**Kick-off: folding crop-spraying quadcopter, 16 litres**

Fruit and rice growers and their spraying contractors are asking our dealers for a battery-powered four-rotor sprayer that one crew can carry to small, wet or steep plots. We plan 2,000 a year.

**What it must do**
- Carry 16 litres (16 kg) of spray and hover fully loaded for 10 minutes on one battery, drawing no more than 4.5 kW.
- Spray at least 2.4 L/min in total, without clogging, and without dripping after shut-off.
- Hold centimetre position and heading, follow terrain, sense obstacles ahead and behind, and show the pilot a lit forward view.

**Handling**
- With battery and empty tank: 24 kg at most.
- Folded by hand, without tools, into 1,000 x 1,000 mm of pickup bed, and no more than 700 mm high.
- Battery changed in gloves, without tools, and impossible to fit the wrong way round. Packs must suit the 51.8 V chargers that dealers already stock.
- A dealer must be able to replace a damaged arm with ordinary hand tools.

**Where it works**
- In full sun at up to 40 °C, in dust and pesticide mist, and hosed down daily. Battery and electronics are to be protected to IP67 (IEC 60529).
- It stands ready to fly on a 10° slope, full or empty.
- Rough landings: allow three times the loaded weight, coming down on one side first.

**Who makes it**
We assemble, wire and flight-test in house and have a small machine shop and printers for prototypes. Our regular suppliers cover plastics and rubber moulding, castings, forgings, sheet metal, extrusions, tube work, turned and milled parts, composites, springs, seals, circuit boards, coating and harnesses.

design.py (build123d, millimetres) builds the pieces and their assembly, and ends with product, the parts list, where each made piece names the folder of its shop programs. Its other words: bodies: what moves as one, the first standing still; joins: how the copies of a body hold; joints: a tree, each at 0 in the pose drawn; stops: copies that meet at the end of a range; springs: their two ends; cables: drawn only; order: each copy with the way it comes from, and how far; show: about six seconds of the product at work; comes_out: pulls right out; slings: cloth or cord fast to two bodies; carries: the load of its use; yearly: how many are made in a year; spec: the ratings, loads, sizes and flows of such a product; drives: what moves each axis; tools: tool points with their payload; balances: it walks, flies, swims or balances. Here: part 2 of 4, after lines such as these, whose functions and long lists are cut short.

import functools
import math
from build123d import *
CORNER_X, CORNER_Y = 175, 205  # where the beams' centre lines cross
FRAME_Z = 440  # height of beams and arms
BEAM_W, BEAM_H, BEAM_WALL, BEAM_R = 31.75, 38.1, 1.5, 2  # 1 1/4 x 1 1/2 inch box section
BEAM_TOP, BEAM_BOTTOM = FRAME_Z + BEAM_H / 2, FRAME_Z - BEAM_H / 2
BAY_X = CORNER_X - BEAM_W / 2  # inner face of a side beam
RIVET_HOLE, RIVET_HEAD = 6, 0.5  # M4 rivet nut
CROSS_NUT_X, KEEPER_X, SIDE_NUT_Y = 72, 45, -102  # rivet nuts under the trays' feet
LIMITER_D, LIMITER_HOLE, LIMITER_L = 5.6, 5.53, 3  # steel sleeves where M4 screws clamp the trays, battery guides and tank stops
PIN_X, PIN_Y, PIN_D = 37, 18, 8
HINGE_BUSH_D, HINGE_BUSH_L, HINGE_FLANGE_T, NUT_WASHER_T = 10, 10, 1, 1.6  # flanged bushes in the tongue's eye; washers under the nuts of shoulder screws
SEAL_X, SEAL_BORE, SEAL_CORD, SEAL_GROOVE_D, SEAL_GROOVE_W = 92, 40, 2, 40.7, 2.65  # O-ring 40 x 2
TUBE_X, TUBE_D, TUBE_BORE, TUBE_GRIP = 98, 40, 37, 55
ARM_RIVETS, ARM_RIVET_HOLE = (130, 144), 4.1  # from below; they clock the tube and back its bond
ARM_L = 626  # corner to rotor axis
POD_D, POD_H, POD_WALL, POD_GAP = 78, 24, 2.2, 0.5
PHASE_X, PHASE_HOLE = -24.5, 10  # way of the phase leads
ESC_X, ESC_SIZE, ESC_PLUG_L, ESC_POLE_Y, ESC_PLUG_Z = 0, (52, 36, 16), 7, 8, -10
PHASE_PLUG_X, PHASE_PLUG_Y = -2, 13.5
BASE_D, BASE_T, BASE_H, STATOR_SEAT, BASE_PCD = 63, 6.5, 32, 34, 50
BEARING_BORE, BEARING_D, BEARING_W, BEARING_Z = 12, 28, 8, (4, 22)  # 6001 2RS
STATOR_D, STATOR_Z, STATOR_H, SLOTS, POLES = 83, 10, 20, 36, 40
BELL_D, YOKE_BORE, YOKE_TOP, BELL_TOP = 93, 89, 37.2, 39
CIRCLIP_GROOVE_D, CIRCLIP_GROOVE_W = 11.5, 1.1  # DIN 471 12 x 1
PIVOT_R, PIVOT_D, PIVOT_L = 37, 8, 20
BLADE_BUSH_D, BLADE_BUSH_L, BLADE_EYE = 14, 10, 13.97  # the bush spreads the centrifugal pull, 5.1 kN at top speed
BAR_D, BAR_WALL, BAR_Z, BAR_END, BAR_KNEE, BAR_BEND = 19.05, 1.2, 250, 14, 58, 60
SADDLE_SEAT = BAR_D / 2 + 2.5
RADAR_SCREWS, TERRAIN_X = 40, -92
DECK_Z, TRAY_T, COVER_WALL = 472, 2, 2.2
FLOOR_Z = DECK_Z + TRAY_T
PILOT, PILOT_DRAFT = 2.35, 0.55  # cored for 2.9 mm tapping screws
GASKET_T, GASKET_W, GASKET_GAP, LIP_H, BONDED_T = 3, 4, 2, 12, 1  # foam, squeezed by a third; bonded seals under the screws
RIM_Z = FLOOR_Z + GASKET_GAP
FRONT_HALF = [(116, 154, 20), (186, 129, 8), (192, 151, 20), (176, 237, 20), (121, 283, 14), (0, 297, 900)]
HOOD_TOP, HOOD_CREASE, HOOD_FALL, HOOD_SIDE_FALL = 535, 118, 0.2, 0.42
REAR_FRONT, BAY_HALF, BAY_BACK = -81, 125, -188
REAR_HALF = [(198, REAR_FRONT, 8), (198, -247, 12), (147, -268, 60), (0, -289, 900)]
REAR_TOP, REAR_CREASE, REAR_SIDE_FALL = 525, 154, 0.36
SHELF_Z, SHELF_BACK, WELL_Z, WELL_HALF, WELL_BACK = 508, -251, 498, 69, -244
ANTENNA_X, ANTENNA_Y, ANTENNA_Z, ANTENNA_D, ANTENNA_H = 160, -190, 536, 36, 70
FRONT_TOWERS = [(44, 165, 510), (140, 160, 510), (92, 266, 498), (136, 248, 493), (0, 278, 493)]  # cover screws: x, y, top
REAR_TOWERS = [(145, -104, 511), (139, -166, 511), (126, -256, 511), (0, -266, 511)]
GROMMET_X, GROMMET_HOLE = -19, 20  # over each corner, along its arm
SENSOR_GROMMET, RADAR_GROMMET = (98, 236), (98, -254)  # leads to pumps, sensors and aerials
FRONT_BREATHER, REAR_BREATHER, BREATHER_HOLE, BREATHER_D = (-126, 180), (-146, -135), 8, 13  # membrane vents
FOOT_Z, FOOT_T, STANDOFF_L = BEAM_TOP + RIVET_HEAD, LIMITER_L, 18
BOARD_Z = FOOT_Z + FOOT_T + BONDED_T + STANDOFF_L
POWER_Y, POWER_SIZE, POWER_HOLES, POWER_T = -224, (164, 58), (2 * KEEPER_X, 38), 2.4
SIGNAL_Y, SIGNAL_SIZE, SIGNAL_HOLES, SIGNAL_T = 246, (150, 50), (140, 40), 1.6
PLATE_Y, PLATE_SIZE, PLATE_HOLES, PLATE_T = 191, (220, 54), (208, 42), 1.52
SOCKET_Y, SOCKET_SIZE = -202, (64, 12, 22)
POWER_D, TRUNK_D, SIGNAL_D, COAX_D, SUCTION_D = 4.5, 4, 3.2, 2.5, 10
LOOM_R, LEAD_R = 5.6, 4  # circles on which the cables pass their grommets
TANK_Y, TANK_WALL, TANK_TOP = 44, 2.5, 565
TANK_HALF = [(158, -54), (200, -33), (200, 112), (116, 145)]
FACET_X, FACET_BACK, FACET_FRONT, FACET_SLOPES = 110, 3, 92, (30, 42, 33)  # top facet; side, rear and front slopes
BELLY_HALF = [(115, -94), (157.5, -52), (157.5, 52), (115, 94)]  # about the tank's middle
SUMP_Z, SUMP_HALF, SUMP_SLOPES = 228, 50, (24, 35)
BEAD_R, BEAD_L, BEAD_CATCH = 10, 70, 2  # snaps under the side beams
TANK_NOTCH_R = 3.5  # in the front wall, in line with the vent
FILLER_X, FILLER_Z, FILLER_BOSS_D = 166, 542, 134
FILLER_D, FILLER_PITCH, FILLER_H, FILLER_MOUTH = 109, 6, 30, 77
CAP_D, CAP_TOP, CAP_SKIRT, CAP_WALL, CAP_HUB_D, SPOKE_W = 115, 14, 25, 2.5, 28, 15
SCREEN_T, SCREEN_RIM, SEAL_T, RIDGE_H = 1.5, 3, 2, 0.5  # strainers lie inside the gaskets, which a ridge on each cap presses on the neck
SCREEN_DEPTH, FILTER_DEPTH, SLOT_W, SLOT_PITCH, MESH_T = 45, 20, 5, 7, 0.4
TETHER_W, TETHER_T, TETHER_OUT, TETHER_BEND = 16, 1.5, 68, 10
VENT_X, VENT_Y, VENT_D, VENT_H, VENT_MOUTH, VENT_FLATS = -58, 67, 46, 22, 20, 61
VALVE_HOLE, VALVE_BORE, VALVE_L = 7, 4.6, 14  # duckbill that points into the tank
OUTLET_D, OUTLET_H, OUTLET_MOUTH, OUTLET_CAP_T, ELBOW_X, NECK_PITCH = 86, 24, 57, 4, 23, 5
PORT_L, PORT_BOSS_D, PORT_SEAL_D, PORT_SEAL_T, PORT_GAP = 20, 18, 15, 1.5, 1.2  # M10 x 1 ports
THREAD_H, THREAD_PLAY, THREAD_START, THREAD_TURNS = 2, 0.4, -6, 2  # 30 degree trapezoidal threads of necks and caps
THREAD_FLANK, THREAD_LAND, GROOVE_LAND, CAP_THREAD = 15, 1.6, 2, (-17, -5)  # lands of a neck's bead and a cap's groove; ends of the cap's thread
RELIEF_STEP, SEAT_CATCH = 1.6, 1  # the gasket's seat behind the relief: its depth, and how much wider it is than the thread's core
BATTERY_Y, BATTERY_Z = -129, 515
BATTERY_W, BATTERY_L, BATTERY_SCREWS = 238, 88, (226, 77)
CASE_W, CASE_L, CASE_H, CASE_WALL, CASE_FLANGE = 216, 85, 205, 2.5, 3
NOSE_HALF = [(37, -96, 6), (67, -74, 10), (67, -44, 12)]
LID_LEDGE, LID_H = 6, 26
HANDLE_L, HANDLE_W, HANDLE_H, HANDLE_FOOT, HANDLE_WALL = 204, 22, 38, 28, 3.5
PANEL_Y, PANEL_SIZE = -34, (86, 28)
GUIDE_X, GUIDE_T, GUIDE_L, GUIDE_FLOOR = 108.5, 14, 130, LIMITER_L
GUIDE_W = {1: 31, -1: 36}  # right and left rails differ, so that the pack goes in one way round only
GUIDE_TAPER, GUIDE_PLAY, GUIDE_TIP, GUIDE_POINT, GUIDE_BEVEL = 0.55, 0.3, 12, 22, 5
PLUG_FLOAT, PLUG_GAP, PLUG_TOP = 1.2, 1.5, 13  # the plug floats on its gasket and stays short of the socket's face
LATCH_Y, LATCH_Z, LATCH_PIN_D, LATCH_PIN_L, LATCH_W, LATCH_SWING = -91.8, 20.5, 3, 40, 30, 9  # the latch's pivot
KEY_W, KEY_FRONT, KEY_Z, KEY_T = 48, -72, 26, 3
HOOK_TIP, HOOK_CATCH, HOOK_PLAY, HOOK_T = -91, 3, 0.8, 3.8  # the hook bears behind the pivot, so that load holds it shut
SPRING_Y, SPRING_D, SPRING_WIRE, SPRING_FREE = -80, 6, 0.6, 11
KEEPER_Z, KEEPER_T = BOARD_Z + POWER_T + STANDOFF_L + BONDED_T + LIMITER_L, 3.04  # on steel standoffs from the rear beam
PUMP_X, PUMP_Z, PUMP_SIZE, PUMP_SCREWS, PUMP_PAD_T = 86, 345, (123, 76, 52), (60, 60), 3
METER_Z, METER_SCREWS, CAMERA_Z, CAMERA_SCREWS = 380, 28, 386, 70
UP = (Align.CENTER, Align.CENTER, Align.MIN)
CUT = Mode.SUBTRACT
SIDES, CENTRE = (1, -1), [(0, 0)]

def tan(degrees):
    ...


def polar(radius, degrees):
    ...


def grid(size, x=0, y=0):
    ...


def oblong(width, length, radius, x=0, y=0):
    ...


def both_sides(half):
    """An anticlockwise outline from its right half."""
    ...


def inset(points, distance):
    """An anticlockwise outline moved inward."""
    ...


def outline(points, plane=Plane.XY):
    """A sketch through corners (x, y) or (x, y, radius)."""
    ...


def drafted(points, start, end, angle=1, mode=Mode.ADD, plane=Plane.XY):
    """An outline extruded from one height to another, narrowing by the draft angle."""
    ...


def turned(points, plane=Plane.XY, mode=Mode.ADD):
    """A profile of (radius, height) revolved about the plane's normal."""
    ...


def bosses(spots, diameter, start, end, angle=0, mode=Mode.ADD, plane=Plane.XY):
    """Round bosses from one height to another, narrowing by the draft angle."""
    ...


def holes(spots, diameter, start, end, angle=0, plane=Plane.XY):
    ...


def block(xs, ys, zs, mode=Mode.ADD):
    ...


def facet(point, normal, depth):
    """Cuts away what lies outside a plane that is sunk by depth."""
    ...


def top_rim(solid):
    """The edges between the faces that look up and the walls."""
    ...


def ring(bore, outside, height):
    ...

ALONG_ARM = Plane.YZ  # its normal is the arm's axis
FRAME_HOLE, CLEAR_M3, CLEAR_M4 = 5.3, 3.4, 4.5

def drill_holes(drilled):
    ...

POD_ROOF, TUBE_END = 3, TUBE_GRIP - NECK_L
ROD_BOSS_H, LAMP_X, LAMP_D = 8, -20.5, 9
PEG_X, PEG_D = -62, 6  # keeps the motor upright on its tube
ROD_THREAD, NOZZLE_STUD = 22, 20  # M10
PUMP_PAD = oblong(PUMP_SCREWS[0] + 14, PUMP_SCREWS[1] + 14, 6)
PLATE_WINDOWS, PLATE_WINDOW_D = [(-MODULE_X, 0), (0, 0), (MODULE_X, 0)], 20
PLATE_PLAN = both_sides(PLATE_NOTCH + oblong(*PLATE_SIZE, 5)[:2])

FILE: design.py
def make_avionics_plate():
    with BuildPart() as plate:
        extrude(outline(PLATE_PLAN), PLATE_T, (0, 0, 1))
        holes(grid(PLATE_HOLES), CLEAR_M3, 0, PLATE_T)
        holes(PLATE_WINDOWS, PLATE_WINDOW_D, 0, PLATE_T)
    return plate.part


# ---------------------------------------------------------------- circuit boards

BOARD_R, BOARD_HOLE, STANDOFF_HOLE = 3, 3.2, 4.3
# Each pin-out has a JST housing of its own, so that no plug fits a socket that would harm it; only VH carries the pack's voltage
HOUSINGS = {"supply": ("VH", 4), "pump": ("VH", 3), "motor": ("XA", 3), "radar": ("XA", 4), "data": ("XA", 5), "camera": ("XA", 6), "spray": ("XA", 7), "bus": ("XA", 8), "meter": ("PH", 4), "level": ("PH", 3)}
SERIES = {"VH": (3.96, 3.9, 8.5, 16.5), "XA": (2.5, 5, 6.4, 11), "PH": (2, 3.9, 4.5, 8)}  # pitch, length beyond the end pins, width, mated height
SIGNAL_ROWS = {-17: ("left pump", "data", "bus", "spray", "supply", "right pump"), 17: ("left motor", "meter", "level", "camera", "radar", "right motor")}
SIGNAL_PLUGS = {name: (x, y) for y, names in SIGNAL_ROWS.items() for x, name in zip((-55, -36, -13, 13, 36, 55), names)}
REAR_PLUGS = dict(zip(("terrain radar", "left motor", "data", "supply", "right motor", "rear radar"), (-57, -34.5, -19.5, 19.5, 34.5, 57)))  # along the power board's rear edge
REAR_PLUG_Y = -POWER_SIZE[1] / 2 - 1  # where their leads come out
POWER_PLUG_Y = {"front": 16, "rear": -8}  # XT90 outlets on each short edge
XT90_X, XT90_PITCH, XT90_PIN, XT90_SIZE = 69, 10.9, 3.8, (42, 21, 10.5)  # mated
XT90_END = XT90_X - 3.5 + XT90_SIZE[0]
CONTACTS, VH_PIN = both_sides([(22, 0)]), 1.7  # the battery's two poles; the holes of the largest headers
POWER_STANDOFFS = both_sides([(KEEPER_X, -CORNER_Y - POWER_Y)])
TAIL_PITCH, TAIL_HOLE = (5, 5.4), 1.5  # each pole of the socket has ten solder tails
POLE_TAILS = [[(x - math.copysign(2, x) + n * TAIL_PITCH[0], side * TAIL_PITCH[1] / 2) for n in range(-2, 3) for side in SIDES] for x, _ in CONTACTS]


def plug_kind(name):
    return name.split()[-1]


def plug_size(name):
    series, pins = HOUSINGS[plug_kind(name)]
    pitch, ends, width, height = SERIES[series]
    return (pins - 1) * pitch + ends, width, height


REAR_HEADERS = {name: (x, REAR_PLUG_Y + plug_size(name)[2] - 1.5) for name, x in REAR_PLUGS.items()}  # the middle of each row of pins


def board(size, thickness, screws, headers):
    with BuildPart() as laminate:
        extrude(outline(oblong(*size, BOARD_R)), thickness, (0, 0, 1))
        holes(grid(screws), BOARD_HOLE, 0, thickness)
        for name, spot in headers.items():
            series, pins = HOUSINGS[plug_kind(name)]
            if series == "VH":
                with Locations(spot), GridLocations(SERIES[series][0], 0, pins, 1):
                    Hole(VH_PIN / 2)
    return laminate.part


def make_power_board():
    with BuildPart() as laminate:
        add(board(POWER_SIZE, POWER_T, POWER_HOLES, REAR_HEADERS))
        holes([pin for y in POWER_PLUG_Y.values() for pin in grid((2 * XT90_X, XT90_PITCH), y=y)], XT90_PIN, 0, POWER_T)
        holes([(x, y + SOCKET_Y - POWER_Y) for tails in POLE_TAILS for x, y in tails], TAIL_HOLE, 0, POWER_T)
        holes(POWER_STANDOFFS, STANDOFF_HOLE, 0, POWER_T)
    return laminate.part


def make_signal_board():
    return board(SIGNAL_SIZE, SIGNAL_T, SIGNAL_HOLES, SIGNAL_PLUGS)


# ---------------------------------------------------------------- covers and trays

FRONT_PLAN = both_sides(FRONT_HALF)
REAR_PLAN = both_sides([*REAR_HALF[::-1], (BAY_HALF, REAR_FRONT), (BAY_HALF, BAY_BACK, 10)])
CORNER_GROMMETS = both_sides([(CORNER_X + polar(GROMMET_X, 45)[0], CORNER_Y + polar(GROMMET_X, 45)[1])])
FRONT_FEET = both_sides([(CROSS_NUT_X, CORNER_Y), (KEEPER_X, CORNER_Y)])
KEEPER_FEET = both_sides([(KEEPER_X, -CORNER_Y)])
REAR_FEET = both_sides([(CROSS_NUT_X, -CORNER_Y), (CORNER_X, SIDE_NUT_Y)])
FRONT_WAYS = CORNER_GROMMETS + both_sides([SENSOR_GROMMET])
REAR_WAYS = [(x, -y) for x, y in CORNER_GROMMETS] + both_sides([RADAR_GROMMET])
PLATE_POSTS, SIGNAL_POSTS, POWER_POSTS = grid(PLATE_HOLES, y=PLATE_Y), grid(SIGNAL_HOLES, y=SIGNAL_Y), grid(POWER_HOLES, y=POWER_Y)[::3]


@functools.cache
def front_hood(depth):
    """The front cover as a solid, depth under its skin."""
    roof = Plane((0, FRONT_HALF[0][1], HOOD_TOP), (1, 0, 0), (0, -1, HOOD_FALL))
    crown = both_sides([(HOOD_CREASE + 100, -100), (HOOD_CREASE + 100, -100 * HOOD_SIDE_FALL), (HOOD_CREASE, 0, 10)])
    with BuildPart() as hood:
        drafted(inset(FRONT_PLAN, depth), RIM_Z, HOOD_TOP + 8, 3)
        extrude(outline(inset(crown, depth), roof), 200, both=True, mode=Mode.INTERSECT)
        if not depth:
            fillet(top_rim(hood.part), 3)
    return hood.part


@functools.cache
def rear_hood(depth):
    """The rear cover as a solid, depth under its skin."""
    lean, reach = 3, REAR_FRONT + 60
    with BuildPart() as hood:
        drafted(inset(both_sides(REAR_HALF[::-1]), depth), RIM_Z, REAR_TOP - depth, lean)
        for side in SIDES:
            facet((side * REAR_CREASE, 0, REAR_TOP), (side * REAR_SIDE_FALL, 0, 1), depth)
        shelf = both_sides([(BAY_HALF + 3, SHELF_BACK, 40), (BAY_HALF + 3, reach)])
        drafted(inset(shelf, -depth), SHELF_Z - depth, REAR_TOP + 1, -lean, CUT)
        if not depth:
            fillet([e for e in hood.edges() if e.bounding_box().min.Z > SHELF_Z + 0.5], 3)
        well = both_sides([(WELL_HALF, WELL_BACK, 24), (WELL_HALF, reach)])
        drafted(inset(well, -depth), WELL_Z - depth, SHELF_Z + 1, -lean, CUT)
        bay = both_sides([(BAY_HALF, BAY_BACK, 10), (BAY_HALF, reach)])
        drafted(inset(bay, -depth), RIM_Z, SHELF_Z + 1, -1, CUT)
        seat = ANTENNA_D / 2 + 4 - depth
        for side in SIDES:  # antenna seats
            turned([(0, SHELF_Z), (seat + 4, SHELF_Z), (seat, ANTENNA_Z - depth, 3 - depth), (0, ANTENNA_Z - depth)], Plane((side * ANTENNA_X, ANTENNA_Y, 0)))
        bosses(KEEPER_FEET, 15.5 - 2 * depth, WELL_Z - depth, KEEPER_Z - LIMITER_L * bool(depth), lean)  # under the latch's keeper
    return hood.part


def cover(hood, towers):
    with BuildPart() as room:
        add(hood(COVER_WALL))
        for x, y, z in both_sides(towers):  # screw bosses
            holes([(x, y)], 5.8, z, z + 30, -0.6)
    with BuildPart() as shell:
        add(hood(0))
        add(room.part, mode=CUT)
        for x, y, z in both_sides(towers):
            holes([(x, y)], PILOT, z, z + 11.5, PILOT_DRAFT)
    return shell.part


def make_front_cover():
    return cover(front_hood, FRONT_TOWERS)


def make_rear_cover():
    with BuildPart() as shell:
        add(cover(rear_hood, REAR_TOWERS))
        holes(both_sides([(ANTENNA_X, ANTENNA_Y)]), 12.4, ANTENNA_Z - 5, ANTENNA_Z)  # M12 antenna studs
        holes(KEEPER_FEET, LIMITER_HOLE, WELL_Z, KEEPER_Z)
        extrude(outline(oblong(SOCKET_SIZE[0] + 1, SOCKET_SIZE[1] + 1, 2, y=SOCKET_Y), Plane.XY.offset(WELL_Z)), 4, both=True, mode=CUT)
    return shell.part


def tray_ribs(feet):
    """Ribs through two feet; they bear on the cross beam and carry the overhang"""
    y = feet[0][1]
    out = y / CORNER_Y
    with BuildPart() as ribs:
        for x in (foot_x + side * 7 for foot_x, _ in feet for side in SIDES):
            drafted(oblong(1.6, 81, 0, x, y + out * 26.5), DECK_Z, BEAM_TOP, 0.6)
        facet((0, y + out * BEAM_W / 2, BEAM_TOP), (0, out * tan(8), -1), 0)
    return ribs.part


def tray(plan, feet, towers, posts, ways, breather):
    """Floor under a cover, with a lip inside the gasket"""
    with BuildPart() as floor:
        drafted(plan, FLOOR_Z, DECK_Z, 3)
        drafted(inset(plan, GASKET_W + 0.2), FLOOR_Z, FLOOR_Z + LIP_H, 1)
        drafted(inset(plan, GASKET_W + 1.8), FLOOR_Z, FLOOR_Z + LIP_H, -1, CUT)
        bosses(feet, 24, DECK_Z, FOOT_Z, 3)
        add(tray_ribs([foot for foot in feet if abs(foot[0]) == CROSS_NUT_X]))
        holes(feet, 20.2, FLOOR_Z, FOOT_Z + FOOT_T, 3)
        holes(feet, LIMITER_HOLE, FOOT_Z, FLOOR_Z)
        for x, y, z in both_sides(towers):
            bosses([(x, y)], 11, z, FLOOR_Z, -1)
            holes([(x, y)], 7.2, z - TRAY_T, DECK_Z, -1)
            holes([(x, y)], 3.4, DECK_Z, z)
        bosses(posts, 6, BOARD_Z, FLOOR_Z, -1)
        holes(posts, PILOT, BOARD_Z, FLOOR_Z - 0.4, PILOT_DRAFT)
        holes(ways, GROMMET_HOLE, DECK_Z, FLOOR_Z)
        holes([breather], BREATHER_HOLE, DECK_Z, FLOOR_Z)
    return floor.part


def make_front_tray():
    pads = both_sides([(CORNER_X - 5, CORNER_Y - 53)])  # rest on the side beams
    with BuildPart() as floor:
        add(tray(FRONT_PLAN, FRONT_FEET, FRONT_TOWERS, PLATE_POSTS + SIGNAL_POSTS, FRONT_WAYS, FRONT_BREATHER))
        bosses(pads, 14, DECK_Z, BEAM_TOP, 3)
        holes(pads, 10.2, FLOOR_Z, BEAM_TOP + TRAY_T, 3)
    return floor.part


def make_rear_tray():
    return tray(REAR_PLAN, REAR_FEET + KEEPER_FEET, REAR_TOWERS, POWER_POSTS, REAR_WAYS, REAR_BREATHER)


def gasket(plan):
    with BuildPart() as seal:
        extrude(outline(plan), GASKET_T, (0, 0, 1))
        extrude(outline(inset(plan, GASKET_W)), GASKET_T, (0, 0, 1), mode=CUT)
    return seal.part


def make_front_gasket():
    return gasket(FRONT_PLAN)


def make_rear_gasket():
    return gasket(REAR_PLAN)


SOCKET_FLANGE = inset(oblong(*SOCKET_SIZE[:2], 2), -GASKET_W)
FLANGE_H = WELL_Z - COVER_WALL - GASKET_GAP - BOARD_Z - POWER_T  # over the power board


def make_socket_gasket():
    return gasket(SOCKET_FLANGE)


# ---------------------------------------------------------------- tank

FILLER = Pos(FILLER_X, TANK_Y, FILLER_Z) * Rot(0, FACET_SLOPES[0], 0) * Pos(0, 0, FILLER_H)  # mouths of the three necks
VENT = Pos(VENT_X, VENT_Y, TANK_TOP + VENT_H)
OUTLET = Pos(0, TANK_Y, SUMP_Z - OUTLET_H) * Rot(0, 180, 0)
NECKS = [(FILLER, FILLER_D, FILLER_H, FILLER_PITCH, FILLER_MOUTH), (VENT, VENT_D, VENT_H, NECK_PITCH, VENT_MOUTH), (OUTLET, OUTLET_D, OUTLET_H, NECK_PITCH, OUTLET_MOUTH)]


def neck_radius(cap_bore):
    return cap_bore / 2 - THREAD_H - THREAD_PLAY


def thread_turns(radius, land, pitch, start, turns):
    """Right-hand turns of the trapezoid that has its land at this radius."""
    depth = THREAD_H + 0.5
    foot = land / 2 + depth * tan(THREAD_FLANK)
    with BuildPart() as bead:
        with BuildLine():
            Helix(pitch, turns * pitch, radius, (0, 0, start))
        sweep(outline([(radius - depth, start - foot), (radius, start - land / 2), (radius, start + land / 2), (radius - depth, start + foot)], Plane.XZ), is_frenet=True)
    return bead.part


def neck_thread(cap_bore, pitch):
    return thread_turns(cap_bore / 2 - THREAD_PLAY, THREAD_LAND, pitch, THREAD_START - THREAD_TURNS * pitch, THREAD_TURNS)


GROOVE_START = THREAD_START + (GROOVE_LAND - THREAD_LAND) / 2 + THREAD_PLAY * tan(THREAD_FLANK)  # a tight cap bears on the bead from below


def cap_band(cap_bore, pitch, threaded):
    """The band inside a cap's skirt. Its thread is cut, for want of an unscrewing core"""
    bore, core, (mouth, end) = cap_bore / 2, cap_bore / 2 - THREAD_H, CAP_THREAD
    seat = core + SEAT_CATCH / 2
    with BuildPart() as band:
        if threaded:
            turned([(core, mouth), (bore + 1, mouth), (bore + 1, end), (core, end)])
            for turn in range(-3, 1):
                add(thread_turns(bore, GROOVE_LAND, pitch, GROOVE_START + turn * pitch, 1), mode=CUT)
            turned([(bore + 0.2, end), (bore + 1, end), (bore + 1, SEAL_T), (seat, SEAL_T), (seat, SEAL_T - RELIEF_STEP), (bore + 0.2, SEAL_T - RELIEF_STEP)])
        else:
            turned([(core - 0.2, mouth), (bore + 1, mouth), (bore + 1, SEAL_T), (core - 0.5, SEAL_T)])
    return band.part


def sealing_ridge(cap_bore):
    radius = neck_radius(cap_bore) - 5.6
    turned([(radius - 0.6, SEAL_T), (radius - 0.3, SEAL_T - RIDGE_H), (radius + 0.3, SEAL_T - RIDGE_H), (radius + 0.6, SEAL_T)])


@functools.cache
def tank_body(depth):
    """The tank as a solid with its necks shut, depth under its skin."""
    side_slope, back_slope, front_slope = FACET_SLOPES
    head_r, belly_r, blend = 8, 14, 1 + depth  # edge radii
    with BuildPart() as head:
        extrude(outline(inset(both_sides(TANK_HALF), head_r), Plane.XY.offset(BEAM_TOP + head_r)), TANK_TOP - BEAM_TOP - 2 * head_r, (0, 0, 1))
        facet((0, FACET_BACK, TANK_TOP), (0, -tan(back_slope), 1), head_r)
        facet((0, FACET_FRONT, TANK_TOP), (0, tan(front_slope), 1), head_r)
        for side in SIDES:
            facet((side * FACET_X, 0, TANK_TOP), (side * tan(side_slope), 0, 1), head_r)
        offset(amount=head_r - depth, kind=Kind.ARC)
        holes([(VENT_X, TANK_HALF[-1][1] + 0.5)], 2 * (TANK_NOTCH_R + depth), FRAME_Z, TANK_TOP)
    with BuildPart() as belly:
        extrude(outline(inset(both_sides(BELLY_HALF), belly_r), Plane((0, TANK_Y, SUMP_Z + belly_r))), BEAM_TOP - SUMP_Z, (0, 0, 1))
        for side in SIDES:
            facet((side * SUMP_HALF, 0, SUMP_Z), (side * tan(SUMP_SLOPES[0]), 0, -1), belly_r)
            facet((0, TANK_Y + side * SUMP_HALF, SUMP_Z), (0, side * tan(SUMP_SLOPES[1]), -1), belly_r)
        offset(amount=belly_r - depth, kind=Kind.ARC)
    with BuildPart() as tank:
        add(head.part)
        add(belly.part)
        fillet(tank.edges(Select.NEW), blend)
        boss = FILLER_BOSS_D / 2 - depth
        turned([(0, -FILLER_H - depth), (boss, -FILLER_H - depth, 6 - depth), (boss, -FILLER_H - 14 + 0.4 * depth, 8 - depth), (boss - 40, -FILLER_H - 54 + 0.4 * depth), (0, -FILLER_H - 54)], Plane(FILLER))
        fillet(tank.edges(Select.NEW), blend)
        for mouth, diameter, height, *_ in NECKS:
            neck = neck_radius(diameter) - depth
            turned([(0, -depth), (neck, -depth, 4 - depth), (neck, -height - 8), (0, -height - 8)], Plane(mouth))
            fillet(tank.edges(Select.NEW), blend)
        bead, drop = BEAD_R - depth, math.sqrt(BEAD_R**2 - (BEAD_R - BEAD_CATCH) ** 2)
        for side in SIDES:
            axis = Plane((side * (BAY_X + BEAD_CATCH - BEAD_R), TANK_Y, BEAM_BOTTOM - drop + 1), (-side, 0, 0), (0, 1, 0))
            turned([(0, -BEAD_L / 2 - 2 * bead), (bead, -BEAD_L / 2, 12 - depth), (bead, BEAD_L / 2, 12 - depth), (0, BEAD_L / 2 + 2 * bead)], axis)
            fillet(tank.edges(Select.NEW), blend)
    return tank.part


def make_tank():
    with BuildPart() as tank:
        add(tank_body(0))
        add(tank_body(TANK_WALL), mode=CUT)
        for mouth, diameter, _, pitch, opening in NECKS:
            add(mouth * neck_thread(diameter, pitch))
            holes(CENTRE, opening, 1, -TANK_WALL - 1, plane=Plane(mouth))
    return tank.part


def make_filler_cap(threaded=True):
    bore, outside, dish = FILLER_D / 2, CAP_D / 2, 46
    floor, core = SEAL_T + CAP_WALL, bore - THREAD_H - 0.5
    with BuildPart() as cap:
        turned([(0, SEAL_T), (dish + CAP_WALL, SEAL_T), (dish + CAP_WALL + 0.4, CAP_TOP - CAP_WALL), (core - 0.2, CAP_TOP - CAP_WALL), (core, SEAL_T), (bore + 0.3, SEAL_T),
                (bore + 0.7, -CAP_SKIRT), (outside, -CAP_SKIRT), (outside - 1, CAP_TOP, 2), (dish + 0.4, CAP_TOP, 1), (dish, floor), (0, floor)])
        for angle in (90, 210, 330):  # grip spokes
            drafted(oblong(dish + 1.5, SPOKE_W, 0, x=(dish + 1.5) / 2), floor - 1, CAP_TOP - 1.2, 3, plane=Plane.XY.rotated((0, 0, angle)))
        bosses(CENTRE, CAP_HUB_D, CAP_TOP + 0.5, floor - 1, -3)
        for angle in (90, 210, 330):  # cored from below
            drafted(oblong(30, SPOKE_W - 2 * CAP_WALL, 1, x=30), SEAL_T, CAP_TOP - 1.2 - CAP_WALL, 3, CUT, Plane.XY.rotated((0, 0, angle)))
        holes(CENTRE, CAP_HUB_D - 4, SEAL_T, CAP_TOP - 2, 3)
        bosses(CENTRE, 6, SEAL_T + 1, CAP_TOP - 1, -1)
        holes(CENTRE, PILOT, CAP_TOP + 0.5, SEAL_T + 2.5, PILOT_DRAFT)
        for angle in range(0, 360, 60):  # lobes round the skirt
            drafted(oblong(3, 12, 1.4, x=outside - 1.1), -CAP_SKIRT, CAP_TOP - 3, 1, plane=Plane.XY.rotated((0, 0, angle)))
        sealing_ridge(FILLER_D)
        add(cap_band(FILLER_D, FILLER_PITCH, threaded))
    return cap.part


TETHER_EYE, TETHER_LOOP = (CLEAR_M3, CAP_HUB_D), (FILLER_D - 1.8, CAP_D + 1)  # bore and outside of its two ends
TETHER_LOW, TETHER_HIGH = 0.3 - FILLER_H, CAP_TOP + 0.5 + TETHER_T


def make_cap_tether():
    low, high, out, t = TETHER_LOW, TETHER_HIGH, -TETHER_OUT, TETHER_T
    with BuildPart() as tether:
        extrude(outline([(0, low), (out, low, TETHER_BEND + t), (out, high, TETHER_BEND + t), (0, high), (0, high - t), (out + t, high - t, TETHER_BEND),
                         (out + t, low + t, TETHER_BEND), (0, low + t)], Plane.XZ), TETHER_W / 2, both=True)
        for (bore, outside), z in ((TETHER_LOOP, low), (TETHER_EYE, high - t)):
            bosses(CENTRE, outside, z, z + t)
            holes(CENTRE, bore, z, z + t)
    return tether.part


VENT_TURN = 15  # from lying square in its mould to standing tight on the neck


def make_vent_cap(threaded=True):
    top, hexagon = SEAL_T + CAP_WALL, [(*polar(VENT_FLATS / math.sqrt(3), 30 - VENT_TURN + 60 * k), 21) for k in range(6)]
    with BuildPart() as cap:
        drafted(hexagon, 1 - VENT_H, top, 1)
        fillet(cap.edges().group_by(Axis.Z)[-1], 2)
        drafted(inset(hexagon, CAP_WALL), 1 - VENT_H, SEAL_T, 1, CUT)
        bosses(CENTRE, VENT_D + 4.4, SEAL_T, CAP_THREAD[0], 0.6)  # an inner collar carries the thread
        holes(CENTRE, VENT_D + 1, CAP_THREAD[0], SEAL_T)
        sealing_ridge(VENT_D)
        add(cap_band(VENT_D, NECK_PITCH, threaded), rotation=(0, 0, -VENT_TURN))
        holes(CENTRE, VALVE_HOLE, 0, top)
    return cap.part


OUTLET_PORTS = [(-ELBOW_X, 0), (0, 0), (ELBOW_X, 0)]


def make_outlet_cap(threaded=True):
    """Carries the two elbows and the level sensor"""
    bore, top, skirt = OUTLET_D / 2, SEAL_T + OUTLET_CAP_T, 2 - OUTLET_H
    with BuildPart() as cap:
        turned([(0, SEAL_T), (bore + 0.3, SEAL_T), (bore + 0.7, skirt), (bore + 3.2, skirt), (bore + 2.7, top, 2), (0, top)])
        bosses([polar(bore + 3, 30 * k) for k in range(12)], 4, skirt, top - 3, 1)
        add(cap_band(OUTLET_D, NECK_PITCH, threaded))
        sealing_ridge(OUTLET_D)
        bosses(OUTLET_PORTS, PORT_BOSS_D, SEAL_T + PORT_L, top, -1)
        holes(OUTLET_PORTS, 8.6, SEAL_T, SEAL_T + PORT_L - OUTLET_CAP_T, 0.6)
        if threaded:
            holes(OUTLET_PORTS, 10, SEAL_T, SEAL_T + PORT_L)  # M10 x 1
    return cap.part


def mesh_size(mouth):
    return mouth - 11.5


def basket(mouth, depth):
    """A strainer's frame: it hangs in a neck by its flange, and the mesh is welded onto the bars of its floor"""
    flange, top, low = mouth / 2 + SCREEN_RIM, mouth / 2 - 0.5, mouth / 2 - 4
    clear = mesh_size(mouth) / 2 - 1.5
    rows = int((clear - 5) / SLOT_PITCH)
    with BuildPart() as strainer:
        turned([(0, -depth), (low, -depth), (top, 0), (flange, 0), (flange, SCREEN_T), (top - SCREEN_T, SCREEN_T), (low - SCREEN_T, SCREEN_T - depth), (0, SCREEN_T - depth)])
        with BuildSketch(Plane.XY.offset(-depth)):
            for y in range(-rows * SLOT_PITCH, rows * SLOT_PITCH + 1, SLOT_PITCH):
                end = math.sqrt(clear**2 - (abs(y) + SLOT_W / 2) ** 2)
                with Locations(*both_sides([((SCREEN_T + end) / 2, y)])):
                    Rectangle(end - SCREEN_T, SLOT_W)
        extrude(amount=SCREEN_T, mode=CUT)
    return strainer.part


def mesh(mouth):
    with BuildPart() as cloth:
        bosses(CENTRE, mesh_size(mouth), 0, MESH_T)
    return cloth.part


def make_filler_screen():
    return basket(FILLER_MOUTH, SCREEN_DEPTH)


def make_outlet_filter():
    return basket(OUTLET_MOUTH, FILTER_DEPTH)


FILLER_SEAL, VENT_SEAL, OUTLET_SEAL = ((opening + 2 * SCREEN_RIM + 2, diameter - 2 * THREAD_H + SEAT_CATCH - 0.2) for _, diameter, _, _, opening in NECKS)  # bore and outside


def make_filler_gasket():
    return ring(*FILLER_SEAL, SEAL_T)


def make_vent_gasket():
    return ring(*VENT_SEAL, SEAL_T)


def make_outlet_gasket():
    return ring(*OUTLET_SEAL, SEAL_T)


# ---------------------------------------------------------------- battery

PLUG_Y = SOCKET_Y - BATTERY_Y
HANDLE_SCREWS = both_sides([((HANDLE_L - HANDLE_FOOT) / 2, 0)])
NOSE_SCREWS, SCOOP_Z = both_sides([(32, -90.8)]), 16
LID_BACK, PACK_BREATHER, COLLAR_HOLE = -87, (46, -53), 6  # the sealed room ends ahead of the latch
RIM_HALF = [(BATTERY_W / 2, -BATTERY_L / 2, 5), (BATTERY_W / 2, BATTERY_L / 2, 5)]
LID_PLAN = both_sides([(49, LID_BACK, 5), *NOSE_HALF[1:], *RIM_HALF])
KEEPER_EDGE = HOOK_TIP - HOOK_CATCH
LEG_Y, LUG_T, LUG_X = KEEPER_EDGE - HOOK_PLAY, 4.5, LATCH_W / 2 + 0.3  # front of the latch's leg; the lugs that carry its pin
SPRING_Z = GASKET_GAP + SCOOP_Z
LUG_HOLE = ((LUG_X + LUG_T, LATCH_Y, LATCH_Z), (-1, 0, 0), LATCH_PIN_D - 0.05, 2 * (LUG_X + LUG_T))


def make_battery_case(drilled=True):
    back = NOSE_HALF[0][1]
    with BuildPart() as case:
        drafted(oblong(CASE_W, CASE_L, 7), 0, -CASE_H, 0.6)
        fillet(case.edges().group_by(Axis.Z)[0], 3)
        drafted(both_sides([(LUG_X, LEG_Y), (LUG_X, back), *NOSE_HALF, *RIM_HALF]), 0, -CASE_FLANGE, 2)
        for side in SIDES:  # ribs each side of the guides
            for end in SIDES:
                drafted(oblong(13, 3.6, 0, side * (CASE_W / 2 + 1.5), end * (GUIDE_W[side] / 2 + GUIDE_PLAY + 1.8)), -1, 5 - GUIDE_L, GUIDE_TAPER)
            drafted(oblong(LUG_T, 8, 1, side * (LUG_X + LUG_T / 2 + 0.1), LATCH_Y), 0, LATCH_Z + 3.8, 0.6)
        bosses(grid(BATTERY_SCREWS), 6.6, -CASE_FLANGE, -10, 1)
        bosses(grid(BATTERY_SCREWS), COLLAR_HOLE - 0.2, 0, GASKET_GAP, 1)  # collars that set the gasket's squeeze
        bosses(NOSE_SCREWS, 5.8, SPRING_Z - CASE_WALL, 0, -0.6)
        drafted(inset(oblong(CASE_W, CASE_L, 7), CASE_WALL), 0, CASE_WALL - CASE_H, 0.6, CUT)
        holes(grid(BATTERY_SCREWS), PILOT, GASKET_GAP, -8, PILOT_DRAFT)
        holes(NOSE_SCREWS, PILOT, SPRING_Z - CASE_WALL, 4, PILOT_DRAFT)
        drafted(inset(oblong(*SOCKET_SIZE[:2], 2, y=PLUG_Y), -PLUG_FLOAT), 0, -CASE_FLANGE, -1, CUT)
        holes([PACK_BREATHER], BREATHER_HOLE, 0, -CASE_FLANGE)
        holes([PACK_BREATHER], BREATHER_D + 1, -TRAY_T, -CASE_FLANGE)
        if drilled:
            drill_holes([LUG_HOLE])
    return case.part


def lid_body(depth):
    half_w, half_l = BATTERY_W / 2, BATTERY_L / 2
    hump = both_sides([(49, LID_BACK - 0.6, 8), NOSE_HALF[1], (NOSE_HALF[2][0], -half_l, 11), (half_w - 32, -half_l, 6), (half_w - 8, 20 - half_l, 8), (half_w - 8, half_l - 20, 8), (half_w - 32, half_l, 8)])
    with BuildPart() as lid:
        drafted(inset(hump, 1 + depth), 0, LID_H - depth, 7)
        for side in SIDES:  # bevels at the ends of the handle
            facet((side * 84, 28, LID_H), (side * 0.8, 1, 1), depth)
        drafted(inset(oblong(70, 60, 3, y=-94), -depth), SCOOP_Z - depth, LID_H + 1, -38, CUT)  # finger scoop at the latch
        drafted(inset(LID_PLAN, depth), 0, LID_LEDGE - depth, 2)
    return lid.part

def make_battery_lid():
    cheek = [(KEY_W / 2 + 1, LID_BACK + 3), (KEY_W / 2 + 1, NOSE_HALF[0][1], 1), NOSE_HALF[0], (41, -93, 1), (41, LID_BACK + 3)]
    with BuildPart() as lid:
        add(lid_body(0))
        for plan in (cheek, both_sides(cheek)[len(cheek):]):  # each side of the latch
            drafted(plan, 0, SCOOP_Z)
        for x, y in grid((2 * HANDLE_SCREWS[0][0] + 4, 50)):  # ribs beside the handle's feet
            loft([outline(grid((2.6, 22), x, y), Plane.XY.offset(LID_LEDGE)), outline(grid((1.8, 14), x, 0.9 * y), Plane.XY.offset(LID_H + 1.5))])
        add(lid_body(CASE_WALL), mode=CUT)
        bosses(grid(BATTERY_SCREWS), 9.6, 0, LID_LEDGE - 1, -1)
        for x, y in NOSE_SCREWS:
            drafted(oblong(12.4, 7, 3, math.copysign(33, x), y), 0, SCOOP_Z - CASE_WALL, 1, CUT)
        holes(grid(BATTERY_SCREWS) + NOSE_SCREWS, CLEAR_M3, 0, SCOOP_Z)
        bosses([(x, PLUG_Y) for x, _ in CONTACTS], 5, PLUG_TOP - GASKET_GAP, SCOOP_Z - 1, -1)  # hold the plug on its gasket
        bosses([(0, SPRING_Y)], SPRING_D - 2 * SPRING_WIRE - 0.4, SCOOP_Z, SCOOP_Z + 2.5, 5)
        holes(HANDLE_SCREWS, 4.5, LID_H - 5, LID_H)
        holes([(0, PANEL_Y + 6)], 8, LID_H - 5, LID_H)  # the panel's lead
    return lid.part


LID_ROOM = inset(LID_PLAN, GASKET_W)
SCREW_PAD = [(BATTERY_SCREWS[0] / 2 - 6, BATTERY_L / 2 - GASKET_W), (BATTERY_SCREWS[0] / 2 - 6, BATTERY_SCREWS[1] / 2 - 6, 4), (BATTERY_W / 2 - GASKET_W, BATTERY_SCREWS[1] / 2 - 6)]
LID_OPENING = both_sides([*LID_ROOM[:3], *[(x, -y, *rest) for x, y, *rest in SCREW_PAD], *SCREW_PAD[::-1]])


def make_battery_gasket():
    with BuildPart() as seal:
        extrude(outline(LID_PLAN), GASKET_T, (0, 0, 1))
        extrude(outline(LID_OPENING), GASKET_T, (0, 0, 1), mode=CUT)
        holes(grid(BATTERY_SCREWS), COLLAR_HOLE, 0, GASKET_T)
    return seal.part


def make_battery_latch():
    """A rocker in the battery's coordinates: a press on its key swings the hook back from under the keeper. All but the key is"""
    y, z, hub, hook = LATCH_Y, LATCH_Z, 3.6, KEEPER_Z - HOOK_PLAY - BATTERY_Z
    reach = KEY_FRONT - 1 - y
    stop = z + reach * tan(LATCH_SWING) + (SPRING_Z - z) / math.cos(math.radians(LATCH_SWING))
    leg = [(LEG_Y - HOOK_T, hook - 5.2, 1), (LEG_Y, hook - 5.2), (HOOK_TIP, hook - 0.7), (HOOK_TIP, hook), (LEG_Y, hook, 0.5), (LEG_Y, z - 9), (y + hub, z - 2, 2), (y + hub, z + 2, 2), (y + 1, z + 4),
           (y + 1, KEY_Z + 1), (y - hub, KEY_Z + 1), (y - hub, z - 2), (LEG_Y - HOOK_T, z - 8)]
    with BuildPart() as latch:
        drafted(leg, 0, LATCH_W / 2, 0.6, plane=Plane.YZ)
        drafted(oblong(KEY_FRONT - y + hub + 0.6, KEY_T, 1, (KEY_FRONT + y - hub - 0.6) / 2, KEY_Z + KEY_T / 2), 0, KEY_W / 2, 0.6, plane=Plane.YZ)
        drafted([(KEY_FRONT - 1, stop), (KEY_FRONT - 1, KEY_Z + 1), (KEY_FRONT - 3.5, KEY_Z + 1), (KEY_FRONT - 3.5, stop)], 0, LATCH_W / 2, 0.6, plane=Plane.YZ)  # ends the stroke
        holes([(y, z)], LATCH_PIN_D + 0.2, 0, LATCH_W / 2, -0.6, Plane.YZ)
        mirror(about=Plane.YZ)
    return latch.part


def make_latch_spring():
    return ring(SPRING_D - 2 * SPRING_WIRE, SPRING_D, KEY_Z - SPRING_Z)


KEEPER_PLAN = both_sides([(37, BATTERY_Y + KEEPER_EDGE, 5), (KEEPER_X + 8, -211, 5), (KEEPER_X + 8, 8 - CORNER_Y, 5), (KEEPER_X - 8, 8 - CORNER_Y, 5), (KEEPER_X - 8, -211, 4)])


def make_latch_keeper():
    with BuildPart() as keeper:
        extrude(outline(KEEPER_PLAN), KEEPER_T, (0, 0, 1))
        holes(KEEPER_FEET, CLEAR_M4, 0, KEEPER_T)
    return keeper.part


def make_battery_handle(drilled=True):
    end, inner, grip = HANDLE_L / 2, HANDLE_L / 2 - HANDLE_FOOT, HANDLE_H - 12
    with BuildPart() as handle:
        drafted(oblong(2 * inner + 4, 11, 0, y=grip + 5.8), 0, HANDLE_W / 2, 1, plane=Plane.XZ)
        for x, _ in HANDLE_SCREWS:
            drafted(oblong(HANDLE_FOOT, HANDLE_H, 5, x, HANDLE_H / 2), 0, HANDLE_W / 2 + 2, 0.6, plane=Plane.XZ)
            drafted(oblong(HANDLE_FOOT - 2 * HANDLE_WALL, HANDLE_H - 2 * HANDLE_WALL, 2, x, HANDLE_H / 2), 0, HANDLE_W / 2 + 2, -0.6, CUT, Plane.XZ)  # takes the nut
        for k in range(-2, 3):  # cored between ribs
            drafted(oblong(2 * inner / 5 - 2.5, 5.4, 1, k * 2 * inner / 5, grip + 5.8), HANDLE_W / 2, 1.4, 1, CUT, Plane.XZ)
        mirror(about=Plane.XZ)
        if drilled:
            holes(HANDLE_SCREWS, CLEAR_M4, -1, 6)
    return handle.part


# ---------------------------------------------------------------- standard parts


def hexagon(flats, start, end, mode=Mode.ADD):
    extrude(outline([polar(flats / math.sqrt(3), 60 * k) for k in range(6)], Plane.XY.offset(start)), end - start, (0, 0, 1), mode=mode)


def cap_screw(d, length):
    head, key = {3: (5.5, 2.5), 4: (7, 3)}[d]
    with BuildPart() as screw:
        turned([(0, -length), (0.38 * d, -length), (d / 2, 0.12 * d - length), (d / 2, 0), (head / 2, 0), (head / 2, d, 0.4), (0, d)])
        hexagon(key, 0.45 * d, d, CUT)
    return screw.part


def button_screw(d, length):
    with BuildPart() as screw:
        turned([(0, -length), (0.38 * d, -length), (d / 2, 0.12 * d - length), (d / 2, 0), (0.95 * d, 0), (0.95 * d, 0.08 * d), (0.6 * d, 0.55 * d, 0.4 * d), (0, 0.55 * d)])
        hexagon(d / 2 + 0.5, 0.2 * d, d, CUT)
    return screw.part


def tapping_screw(d, length):
    with BuildPart() as screw:
        turned([(0, -length), (0.3, -length), (d / 2, 0.8 * d - length), (d / 2, 0), (0.95 * d, 0), (0.95 * d, 0.83 * d, 1.2), (0, 0.83 * d)])
        block((-1.5, 1.5), (-0.35, 0.35), (1.1, d), CUT)
        block((-0.35, 0.35), (-1.5, 1.5), (1.1, d), CUT)
    return screw.part


SHOULDER_SCREWS = {8: (6, 1, 11, 2.6, 13, 5.5)}  # ISO 7379: thread, pitch, its length, neck, head, its height


def shoulder_screw(d, length):
    thread, pitch, tail, neck, head, height = SHOULDER_SCREWS[d]
    root = thread / 2 - 0.7 * pitch
    with BuildPart() as screw:
        turned([(0, -tail), (root, -tail), (thread / 2, 0.7 * pitch - tail), (thread / 2, -neck), (root, -neck), (root, 0), (d / 2 - 0.2, 0), (d / 2, 0.2), (d / 2, length), (head / 2, length), (head / 2, length + height, 0.5), (0, length + height)])
        hexagon(d / 2, length + 0.4 * height, length + height, CUT)
    return screw.part


def lock_nut(d):
    flats, metal, height = {4: (7, 3.2, 5), 5: (8, 4.7, 6.2), 6: (10, 5.2, 7)}[d]
    with BuildPart() as nut:
        hexagon(flats, 0, metal)
        bosses(CENTRE, 0.94 * flats, metal, height, 18)
        holes(CENTRE, d, 0, height)
    return nut.part


def make_rivet_nut():
    with BuildPart() as nut:
        turned([(2.1, RIVET_HEAD), (2.1, -5.5), (2, -5.5), (2, -10), (2.6, -10), (RIVET_HOLE / 2, -9.6), (RIVET_HOLE / 2, 0), (4.5, 0), (4.5, RIVET_HEAD)])
    return nut.part


def bearing_ring(bore, outside):
    with BuildPart() as race:
        add(ring(bore, outside, BEARING_W))
        chamfer([e for e in race.edges().filter_by(GeomType.CIRCLE) if round(2 * e.radius, 1) in (BEARING_BORE, BEARING_D)], 0.3)
    return race.part


def make_circlip():
    inner = CIRCLIP_GROOVE_D / 2
    with BuildPart() as clip:
        bosses([(0, 0.4)], 2 * inner + 2.9, 0, 1)
        bosses(both_sides([(3.3, -6.6)]), 3.4, 0, 1)
        holes(both_sides([(3.3, -6.6)]), 1.7, 0, 1)
        holes(CENTRE, 2 * inner, 0, 1)
        block((-1.5, 1.5), (-10, 0), (0, 1), CUT)
    return clip.part


def make_o_ring():
    with BuildPart() as seal:
        Torus((SEAL_BORE + SEAL_CORD) / 2, SEAL_CORD / 2)
    return seal.part


FRONT_LOOM = [(0, 0, COAX_D), (LOOM_R, 0, SIGNAL_D), (LOOM_R, 230, TRUNK_D)]  # radius, angle and size of each cable in a grommet
REAR_LOOM = [(0, 0, COAX_D), (LOOM_R, 60, SIGNAL_D), (LOOM_R, 120, TRUNK_D), *[(LOOM_R, angle, POWER_D) for angle in (180, 240, 300, 0)]]
SENSOR_LEADS, RADAR_LEAD = [(0, 0, COAX_D), *[(LEAD_R, angle, SIGNAL_D) for angle in (0, 120, 240)]], [(0, 0, SIGNAL_D)]


def grommet(bores, hole, rim, panel, lip):
    """As fitted: each bore is stretched to its cable."""
    neck, rim = hole / 2, rim / 2
    with BuildPart() as rubber:
        turned([(0, -lip), (rim, -lip, 0.4 * lip), (rim, 0), (neck, 0), (neck, panel), (rim, panel), (rim, panel + lip, 0.4 * lip), (0, panel + lip)])
        for radius, angle, diameter in bores:
            holes([polar(radius, angle)], diameter, -lip, panel + lip)
    return rubber.part


def make_saddle_washer():
    with BuildPart() as washer:
        bosses(CENTRE, 16, BAR_D / 2 - 3.5, SADDLE_SEAT)
        holes(CENTRE, BAR_D, -10, 10, plane=Plane.YZ)
        holes(CENTRE, CLEAR_M4, 0, SADDLE_SEAT)
    return washer.part


def make_hinge_bush():
    bore, outside, end = PIN_D / 2 + 0.03, HINGE_BUSH_D / 2 + 0.02, HINGE_FLANGE_T - HINGE_BUSH_L
    with BuildPart() as bush:
        turned([(bore, end), (outside - 0.4, end), (outside, end + 0.8), (outside, 0), (7.5, 0), (7.5, HINGE_FLANGE_T, 0.5), (bore, HINGE_FLANGE_T, 0.6)])
    return bush.part


def make_blade_bush():
    with BuildPart() as bush:
        add(ring(PIVOT_D + 0.06, BLADE_BUSH_D, BLADE_BUSH_L))
        chamfer(bush.edges().filter_by(GeomType.CIRCLE), 0.3)
    return bush.part


def make_arm_rivet():
    """As set; its head bears on z = 0."""
    shank, grip = ARM_RIVET_HOLE / 2, 4.2
    with BuildPart() as rivet:
        turned([(0, -grip - 2.5), (shank, -grip - 2.5), (shank + 0.9, -grip - 0.2), (shank, -grip), (shank, 0), (4, 0), (4, 0.3), (shank, 1.3), (0, 1.3)])
    return rivet.part


def make_latch_pin():
    with BuildPart() as pin:
        bosses(CENTRE, LATCH_PIN_D, 0, LATCH_PIN_L)
        chamfer(pin.edges().filter_by(GeomType.CIRCLE), 0.3)
    return pin.part


STANDOFF_STUD = 14


def make_standoff():
    with BuildPart() as standoff:
        hexagon(8, 0, STANDOFF_L)
        bosses(CENTRE, 4, -STANDOFF_STUD, 0)
        holes(CENTRE, 4, STANDOFF_L, STANDOFF_L - STANDOFF_STUD - 1.5)
    return standoff.part


def make_breather():
    """Snaps into a panel from below; the membrane lies under its cap."""
    neck = BREATHER_HOLE / 2
    with BuildPart() as vent:
        turned([(0, -3.5), (BREATHER_D / 2, -3.5, 1), (BREATHER_D / 2, 0), (neck, 0), (neck, TRAY_T), (neck + 0.4, TRAY_T), (neck - 0.4, TRAY_T + 2.5), (neck - 1, TRAY_T + 2.5), (neck - 1, -2), (0, -2)])
    return vent.part


def make_antenna_nut():
    with BuildPart() as nut:
        hexagon(17, 0, 4)
        holes(CENTRE, 12, 0, 4)
    return nut.part


# ---------------------------------------------------------------- bought units


def case(width, length, height, radius=3):
    with BuildPart() as box:
        extrude(outline(oblong(width, length, radius)), height, (0, 0, 1))
    return box.part


def barb(start, way, diameter, length):
    """A hose tail with its bore, and the union nut that clamps the hose."""
    r = diameter / 2
    turned([(r - 1.2, 0), (r, 0), (r, length - 9), (r + 2.5, length - 9), (r + 2.5, length, 0.8), (r - 1.2, length)], Plane(start, z_dir=way))


def make_arm_tube():
    with BuildPart() as tube:
        add(ring(TUBE_BORE, TUBE_D, ARM_L + TUBE_END - TUBE_X))
        holes([(0, ARM_L + PEG_X - TUBE_X)], PEG_D, 0, -TUBE_D, plane=Plane.YZ)
        holes([(0, x - TUBE_X) for x in ARM_RIVETS], ARM_RIVET_HOLE, 0, TUBE_D, plane=Plane.YZ)
    return tube.part


def make_stator():
    """Laminations on their carrier, with a coil on each tooth"""
    with BuildPart() as stator:
        with BuildSketch():
            Circle(STATOR_D / 2)
            with PolarLocations(STATOR_D / 2 - 5, SLOTS, 180 / SLOTS):
                Rectangle(13, 2, mode=CUT)
            with PolarLocations(-PHASE_X - 0.5, 6):  # the phase leads leave by one of these windows
                Circle(4.7, mode=CUT)
        extrude(amount=STATOR_H)
        turned([(0, 0), (STATOR_SEAT / 2 + 0.6, 0), (STATOR_SEAT / 2, 0.6), (STATOR_SEAT / 2, STATOR_H), (0, STATOR_H)], mode=CUT)
        with BuildSketch(Plane.XY.offset(-2)):
            with PolarLocations(STATOR_D / 2 - 6, SLOTS):
                Rectangle(9, 5)
        extrude(amount=STATOR_H + 4)
    return stator.part


def make_magnet_ring():
    bore, rim = YOKE_BORE / 2, BELL_D / 2
    with BuildPart() as rotor:
        with BuildSketch(Plane.XY.offset(STATOR_Z)):
            with PolarLocations((STATOR_D / 2 + 0.5 + bore + 0.5) / 2, POLES):
                Rectangle(bore - STATOR_D / 2, 5.4)
        extrude(amount=STATOR_H)
        turned([(bore, 3), (rim, 3), (rim, YOKE_TOP), (bore + 0.5, YOKE_TOP), (bore, YOKE_TOP - 0.5)])
    return rotor.part


def make_motor_controller():
    with BuildPart() as unit:
        add(case(*ESC_SIZE))
        bosses([(LAMP_X - ESC_X, 0)], LAMP_D, 0, -POD_ROOF - 3, 3)  # lens of the position lamp
        end, high = -ESC_SIZE[0] / 2, ESC_PLUG_Z + POD_H - POD_ROOF
        for y, diameter in ((ESC_POLE_Y, 8), (0, 6), (-ESC_POLE_Y, 8)):  # mated bullet plugs and signal plug, which pass through the arm root
            bosses([(y, high)], diameter, end, end - ESC_PLUG_L, plane=ALONG_ARM)
        block((PHASE_PLUG_X - 18, PHASE_PLUG_X), (PHASE_PLUG_Y - 4, PHASE_PLUG_Y + 4), (ESC_SIZE[2], ESC_SIZE[2] + 15))  # mated three-pole phase plug
    return unit.part


HOSE_D, HOSE_Z, SADDLES = 8, -35, (220, 480)  # under the arm
BANJO_H, BANJO_TAIL, NOZZLE_H, NOZZLE_REACH = 12, 26, 34, 41


def make_hose_saddle():
    with BuildPart() as saddle:
        extrude(outline([(-11, -15), (-3, HOSE_Z + 9), (-3, HOSE_Z), (3, HOSE_Z), (3, HOSE_Z + 9), (11, -15)], ALONG_ARM), 8, both=True)
        bosses([(0, HOSE_Z)], HOSE_D + 4, -8, 8, plane=ALONG_ARM)
        holes([(0, HOSE_Z)], HOSE_D + 0.4, -8, 8, plane=ALONG_ARM)
        holes(CENTRE, TUBE_D + 0.1, -8, 8, plane=ALONG_ARM)
    return saddle.part


def make_nozzle_inlet():
    with BuildPart() as banjo:
        bosses(CENTRE, 17, 0, BANJO_H)
        barb((-7, 0, BANJO_H / 2), (-1, 0, 0), 6, BANJO_TAIL - 7)
        holes([(0, BANJO_H / 2)], 3.6, 0, -BANJO_TAIL, plane=Plane.YZ)
        holes(CENTRE, 10.1, 0, BANJO_H)
        holes(CENTRE, 13, 3, BANJO_H - 3)
    return banjo.part


def make_nozzle_body():
    with BuildPart() as body:
        turned([(0, -BANJO_H - NOZZLE_STUD), (5, -BANJO_H - NOZZLE_STUD), (5, 0), (9.5, 0), (9.5, NOZZLE_H - 11), (8, NOZZLE_H - 11), (8, NOZZLE_H), (0, NOZZLE_H)])
        turned([(0, 0), (6, 0), (6, NOZZLE_REACH - 16), (7.5, NOZZLE_REACH - 16), (7.5, NOZZLE_REACH, 1), (0, NOZZLE_REACH)], Plane((0, 0, 11), (0, 1, 0), (1, 0, 0)))  # anti-drip valve
        holes(CENTRE, 5, 3 - BANJO_H, NOZZLE_H)
        holes([(0, -BANJO_H / 2)], 3.6, -6, 6, plane=Plane.YZ)
    return body.part


def make_nozzle_cap():
    with BuildPart() as cap:
        turned([(8, -9), (12, -9), (12, 5, 1.5), (5.1, 5), (5.1, 2), (8, 2)])
        extrude(outline([(10, -4), (NOZZLE_REACH, -2.5, 2), (NOZZLE_REACH, 2.5, 2), (10, 4)], Plane.XY.offset(-6)), 5, (0, 0, 1))
    return cap.part


def make_nozzle_tip():
    with BuildPart() as tip:
        turned([(2, 0), (7.5, 0), (7.5, 2), (5, 2), (5, 10, 3), (0.5, 10), (0.5, 7), (2, 6)])
        extrude(outline([(0, 7.5), (1.2, 11), (-1.2, 11)], Plane.YZ), 6, both=True, mode=CUT)
    return tip.part


PUMP_AXIS, PUMP_PORTS, PUMP_TAIL = PUMP_SIZE[2] / 2, {"outlet": 32, "inlet": 52}, PUMP_SIZE[1] / 2 + 4


def make_pump():
    """x along the motor, z away from its foot, ports toward +y"""
    end, shaft = PUMP_SIZE[0] / 2, Plane((0, 0, PUMP_AXIS), (0, 1, 0), (1, 0, 0))
    with BuildPart() as pump:
        extrude(outline(PUMP_PAD), 7, (0, 0, 1))
        turned([(0, -end), (22, -end, 3), (22, 0), (24, 0), (24, 22), (0, 22)], shaft)
        extrude(outline(oblong(52, PUMP_SIZE[2] - 1, 9), shaft.offset(22)), end - 22, (1, 0, 0))
        for x, size in zip(PUMP_PORTS.values(), (6.5, 8)):
            barb((x, 25, PUMP_AXIS), (0, 1, 0), size, PUMP_TAIL - 25)
        turned([(0, -end), (3.03, -end), (3.03, -49), (11, -49), (11, -9), (3.03, -9), (3.03, 4), (12, 4), (12, 16.1), (0, 16.1)], shaft, CUT)
        holes(grid(PUMP_SCREWS), 4, 0, 7)
    return pump.part


def make_pump_rotor():
    with BuildPart() as rotor:
        turned([(0, -61), (3, -61), (3, -48), (10.5, -48), (10.5, -10), (3, -10), (3, 16), (0, 16)], Plane.YZ)
        bosses([(1.5, 0)], 18, 6, 14, plane=Plane.YZ)  # eccentric that works the diaphragm
    return rotor.part


METER_DEPTH, METER_HALF, METER_INLET, METER_OUTLETS = 23, 22, (11, 40), {"front": -16, "rear": 2}


def make_flow_meter():
    with BuildPart() as meter:
        add(case(2 * METER_HALF, 52, METER_DEPTH))
        for side in SIDES:
            barb((side * METER_INLET[0], 25, METER_DEPTH / 2), (0, 1, 0), 6, METER_INLET[1] - 25)
            for y in METER_OUTLETS.values():
                barb((side * (METER_HALF - 1), y, METER_DEPTH / 2), (side, 0, 0), 6, 15)
        holes(both_sides([(METER_SCREWS / 2, 0)]), 4, 0, 11)
    return meter.part


CAMERA_SIZE = (90, 34, 22)


def make_camera():
    with BuildPart() as camera:
        add(case(*CAMERA_SIZE, 8))
        chamfer(camera.edges().group_by(Axis.Z)[-1], 2)
        turned([(0, 20), (13, 20), (12, 27), (9, 27), (8, 24), (5, 26, 8), (0, 26)])
        holes(both_sides([(29, 0)]), 20, CAMERA_SIZE[2], CAMERA_SIZE[2] - 4, 40)  # reflectors of the landing light
        holes(both_sides([(CAMERA_SCREWS / 2, 0)]), 4, 0, 11)
    return camera.part


RADAR_BACK, RADAR_SIDE, RADAR_T = 14, 68, 20


def make_radar():
    with BuildPart() as radar:
        extrude(outline(oblong(RADAR_SIDE, RADAR_SIDE, 6), Plane.XY.offset(RADAR_BACK)), RADAR_T, (0, 0, 1))
        drafted(oblong(RADAR_SIDE - 8, RADAR_SIDE - 8, 6), RADAR_BACK + RADAR_T, RADAR_BACK + RADAR_T + 2, 30)
        block((-28, 28), (-9, 9), (5, RADAR_BACK))
        holes(CENTRE, BAR_D, -30, 30, plane=Plane.YZ)
        holes(both_sides([(RADAR_SCREWS / 2, 0)]), 4, 0, 19)
    return radar.part


def make_antenna():
    with BuildPart() as antenna:
        turned([(2, -9), (6, -9), (6, 0), (ANTENNA_D / 2 + 0.5, 0), (ANTENNA_D / 2, ANTENNA_H - 6), (ANTENNA_D / 2 - 4, ANTENNA_H, 2), (0, ANTENNA_H), (0, -4), (2, -4)])
    return antenna.part


AERIAL_D, AERIAL_FOOT, AERIAL_L = 16, 30, 150


def make_aerial():
    """Hangs from the crossbar, with a free view under tank and battery"""
    with BuildPart() as aerial:
        turned([(0, 6), (AERIAL_D / 2, 6), (AERIAL_D / 2, AERIAL_FOOT), (5, AERIAL_FOOT + 6), (4, AERIAL_L, 3), (0, AERIAL_L)])
        holes(CENTRE, BAR_D, -10, 10, plane=Plane.YZ)
        holes(CENTRE, 4, 0, 19)
    return aerial.part


CONTROLLER_SIZE, MODULE_SIZE = (70, 48, 18), (48, 40, 14)


def make_flight_controller():
    _, length, height = CONTROLLER_SIZE
    with BuildPart() as unit:
        add(case(*CONTROLLER_SIZE))
        with Locations((0, 0, height)), GridLocations(6, 1, 10, 1):
            Box(1.6, length - 6, 4, align=UP)
    return unit.part


ELBOW_Z, ELBOW_TAIL, COUPLING_L, SENSOR_L, PORT_STUD = 11, 26, 18, 34, 21


def make_outlet_coupling():
    """Its valve shuts when the elbow is pulled out."""
    with BuildPart() as coupling:
        turned([(3.25, -PORT_STUD), (5, -PORT_STUD), (5, 0), (PORT_SEAL_D / 2, 0), (PORT_SEAL_D / 2, COUPLING_L), (4.5, COUPLING_L), (4.5, COUPLING_L - 10), (3.25, COUPLING_L - 10)])
    return coupling.part


def make_outlet_elbow():
    with BuildPart() as elbow:
        bosses(CENTRE, 9, -10, 0)
        add(case(PORT_SEAL_D, PORT_SEAL_D, ELBOW_Z + 6.5, 2))
        barb((0, 6, ELBOW_Z), (0, 1, 0), 8, ELBOW_TAIL - 6)
        holes(CENTRE, 6.5, -10, ELBOW_Z + 3.5)
        holes([(0, ELBOW_Z)], 5, 0, -ELBOW_TAIL, plane=Plane.XZ)
    return elbow.part


def make_level_sensor():
    with BuildPart() as sensor:
        turned([(0, -PORT_STUD), (5, -PORT_STUD), (5, 0), (PORT_SEAL_D / 2, 0), (PORT_SEAL_D / 2, 22, 1), (4.5, 22), (4.5, SENSOR_L), (0, SENSOR_L)])
    return sensor.part
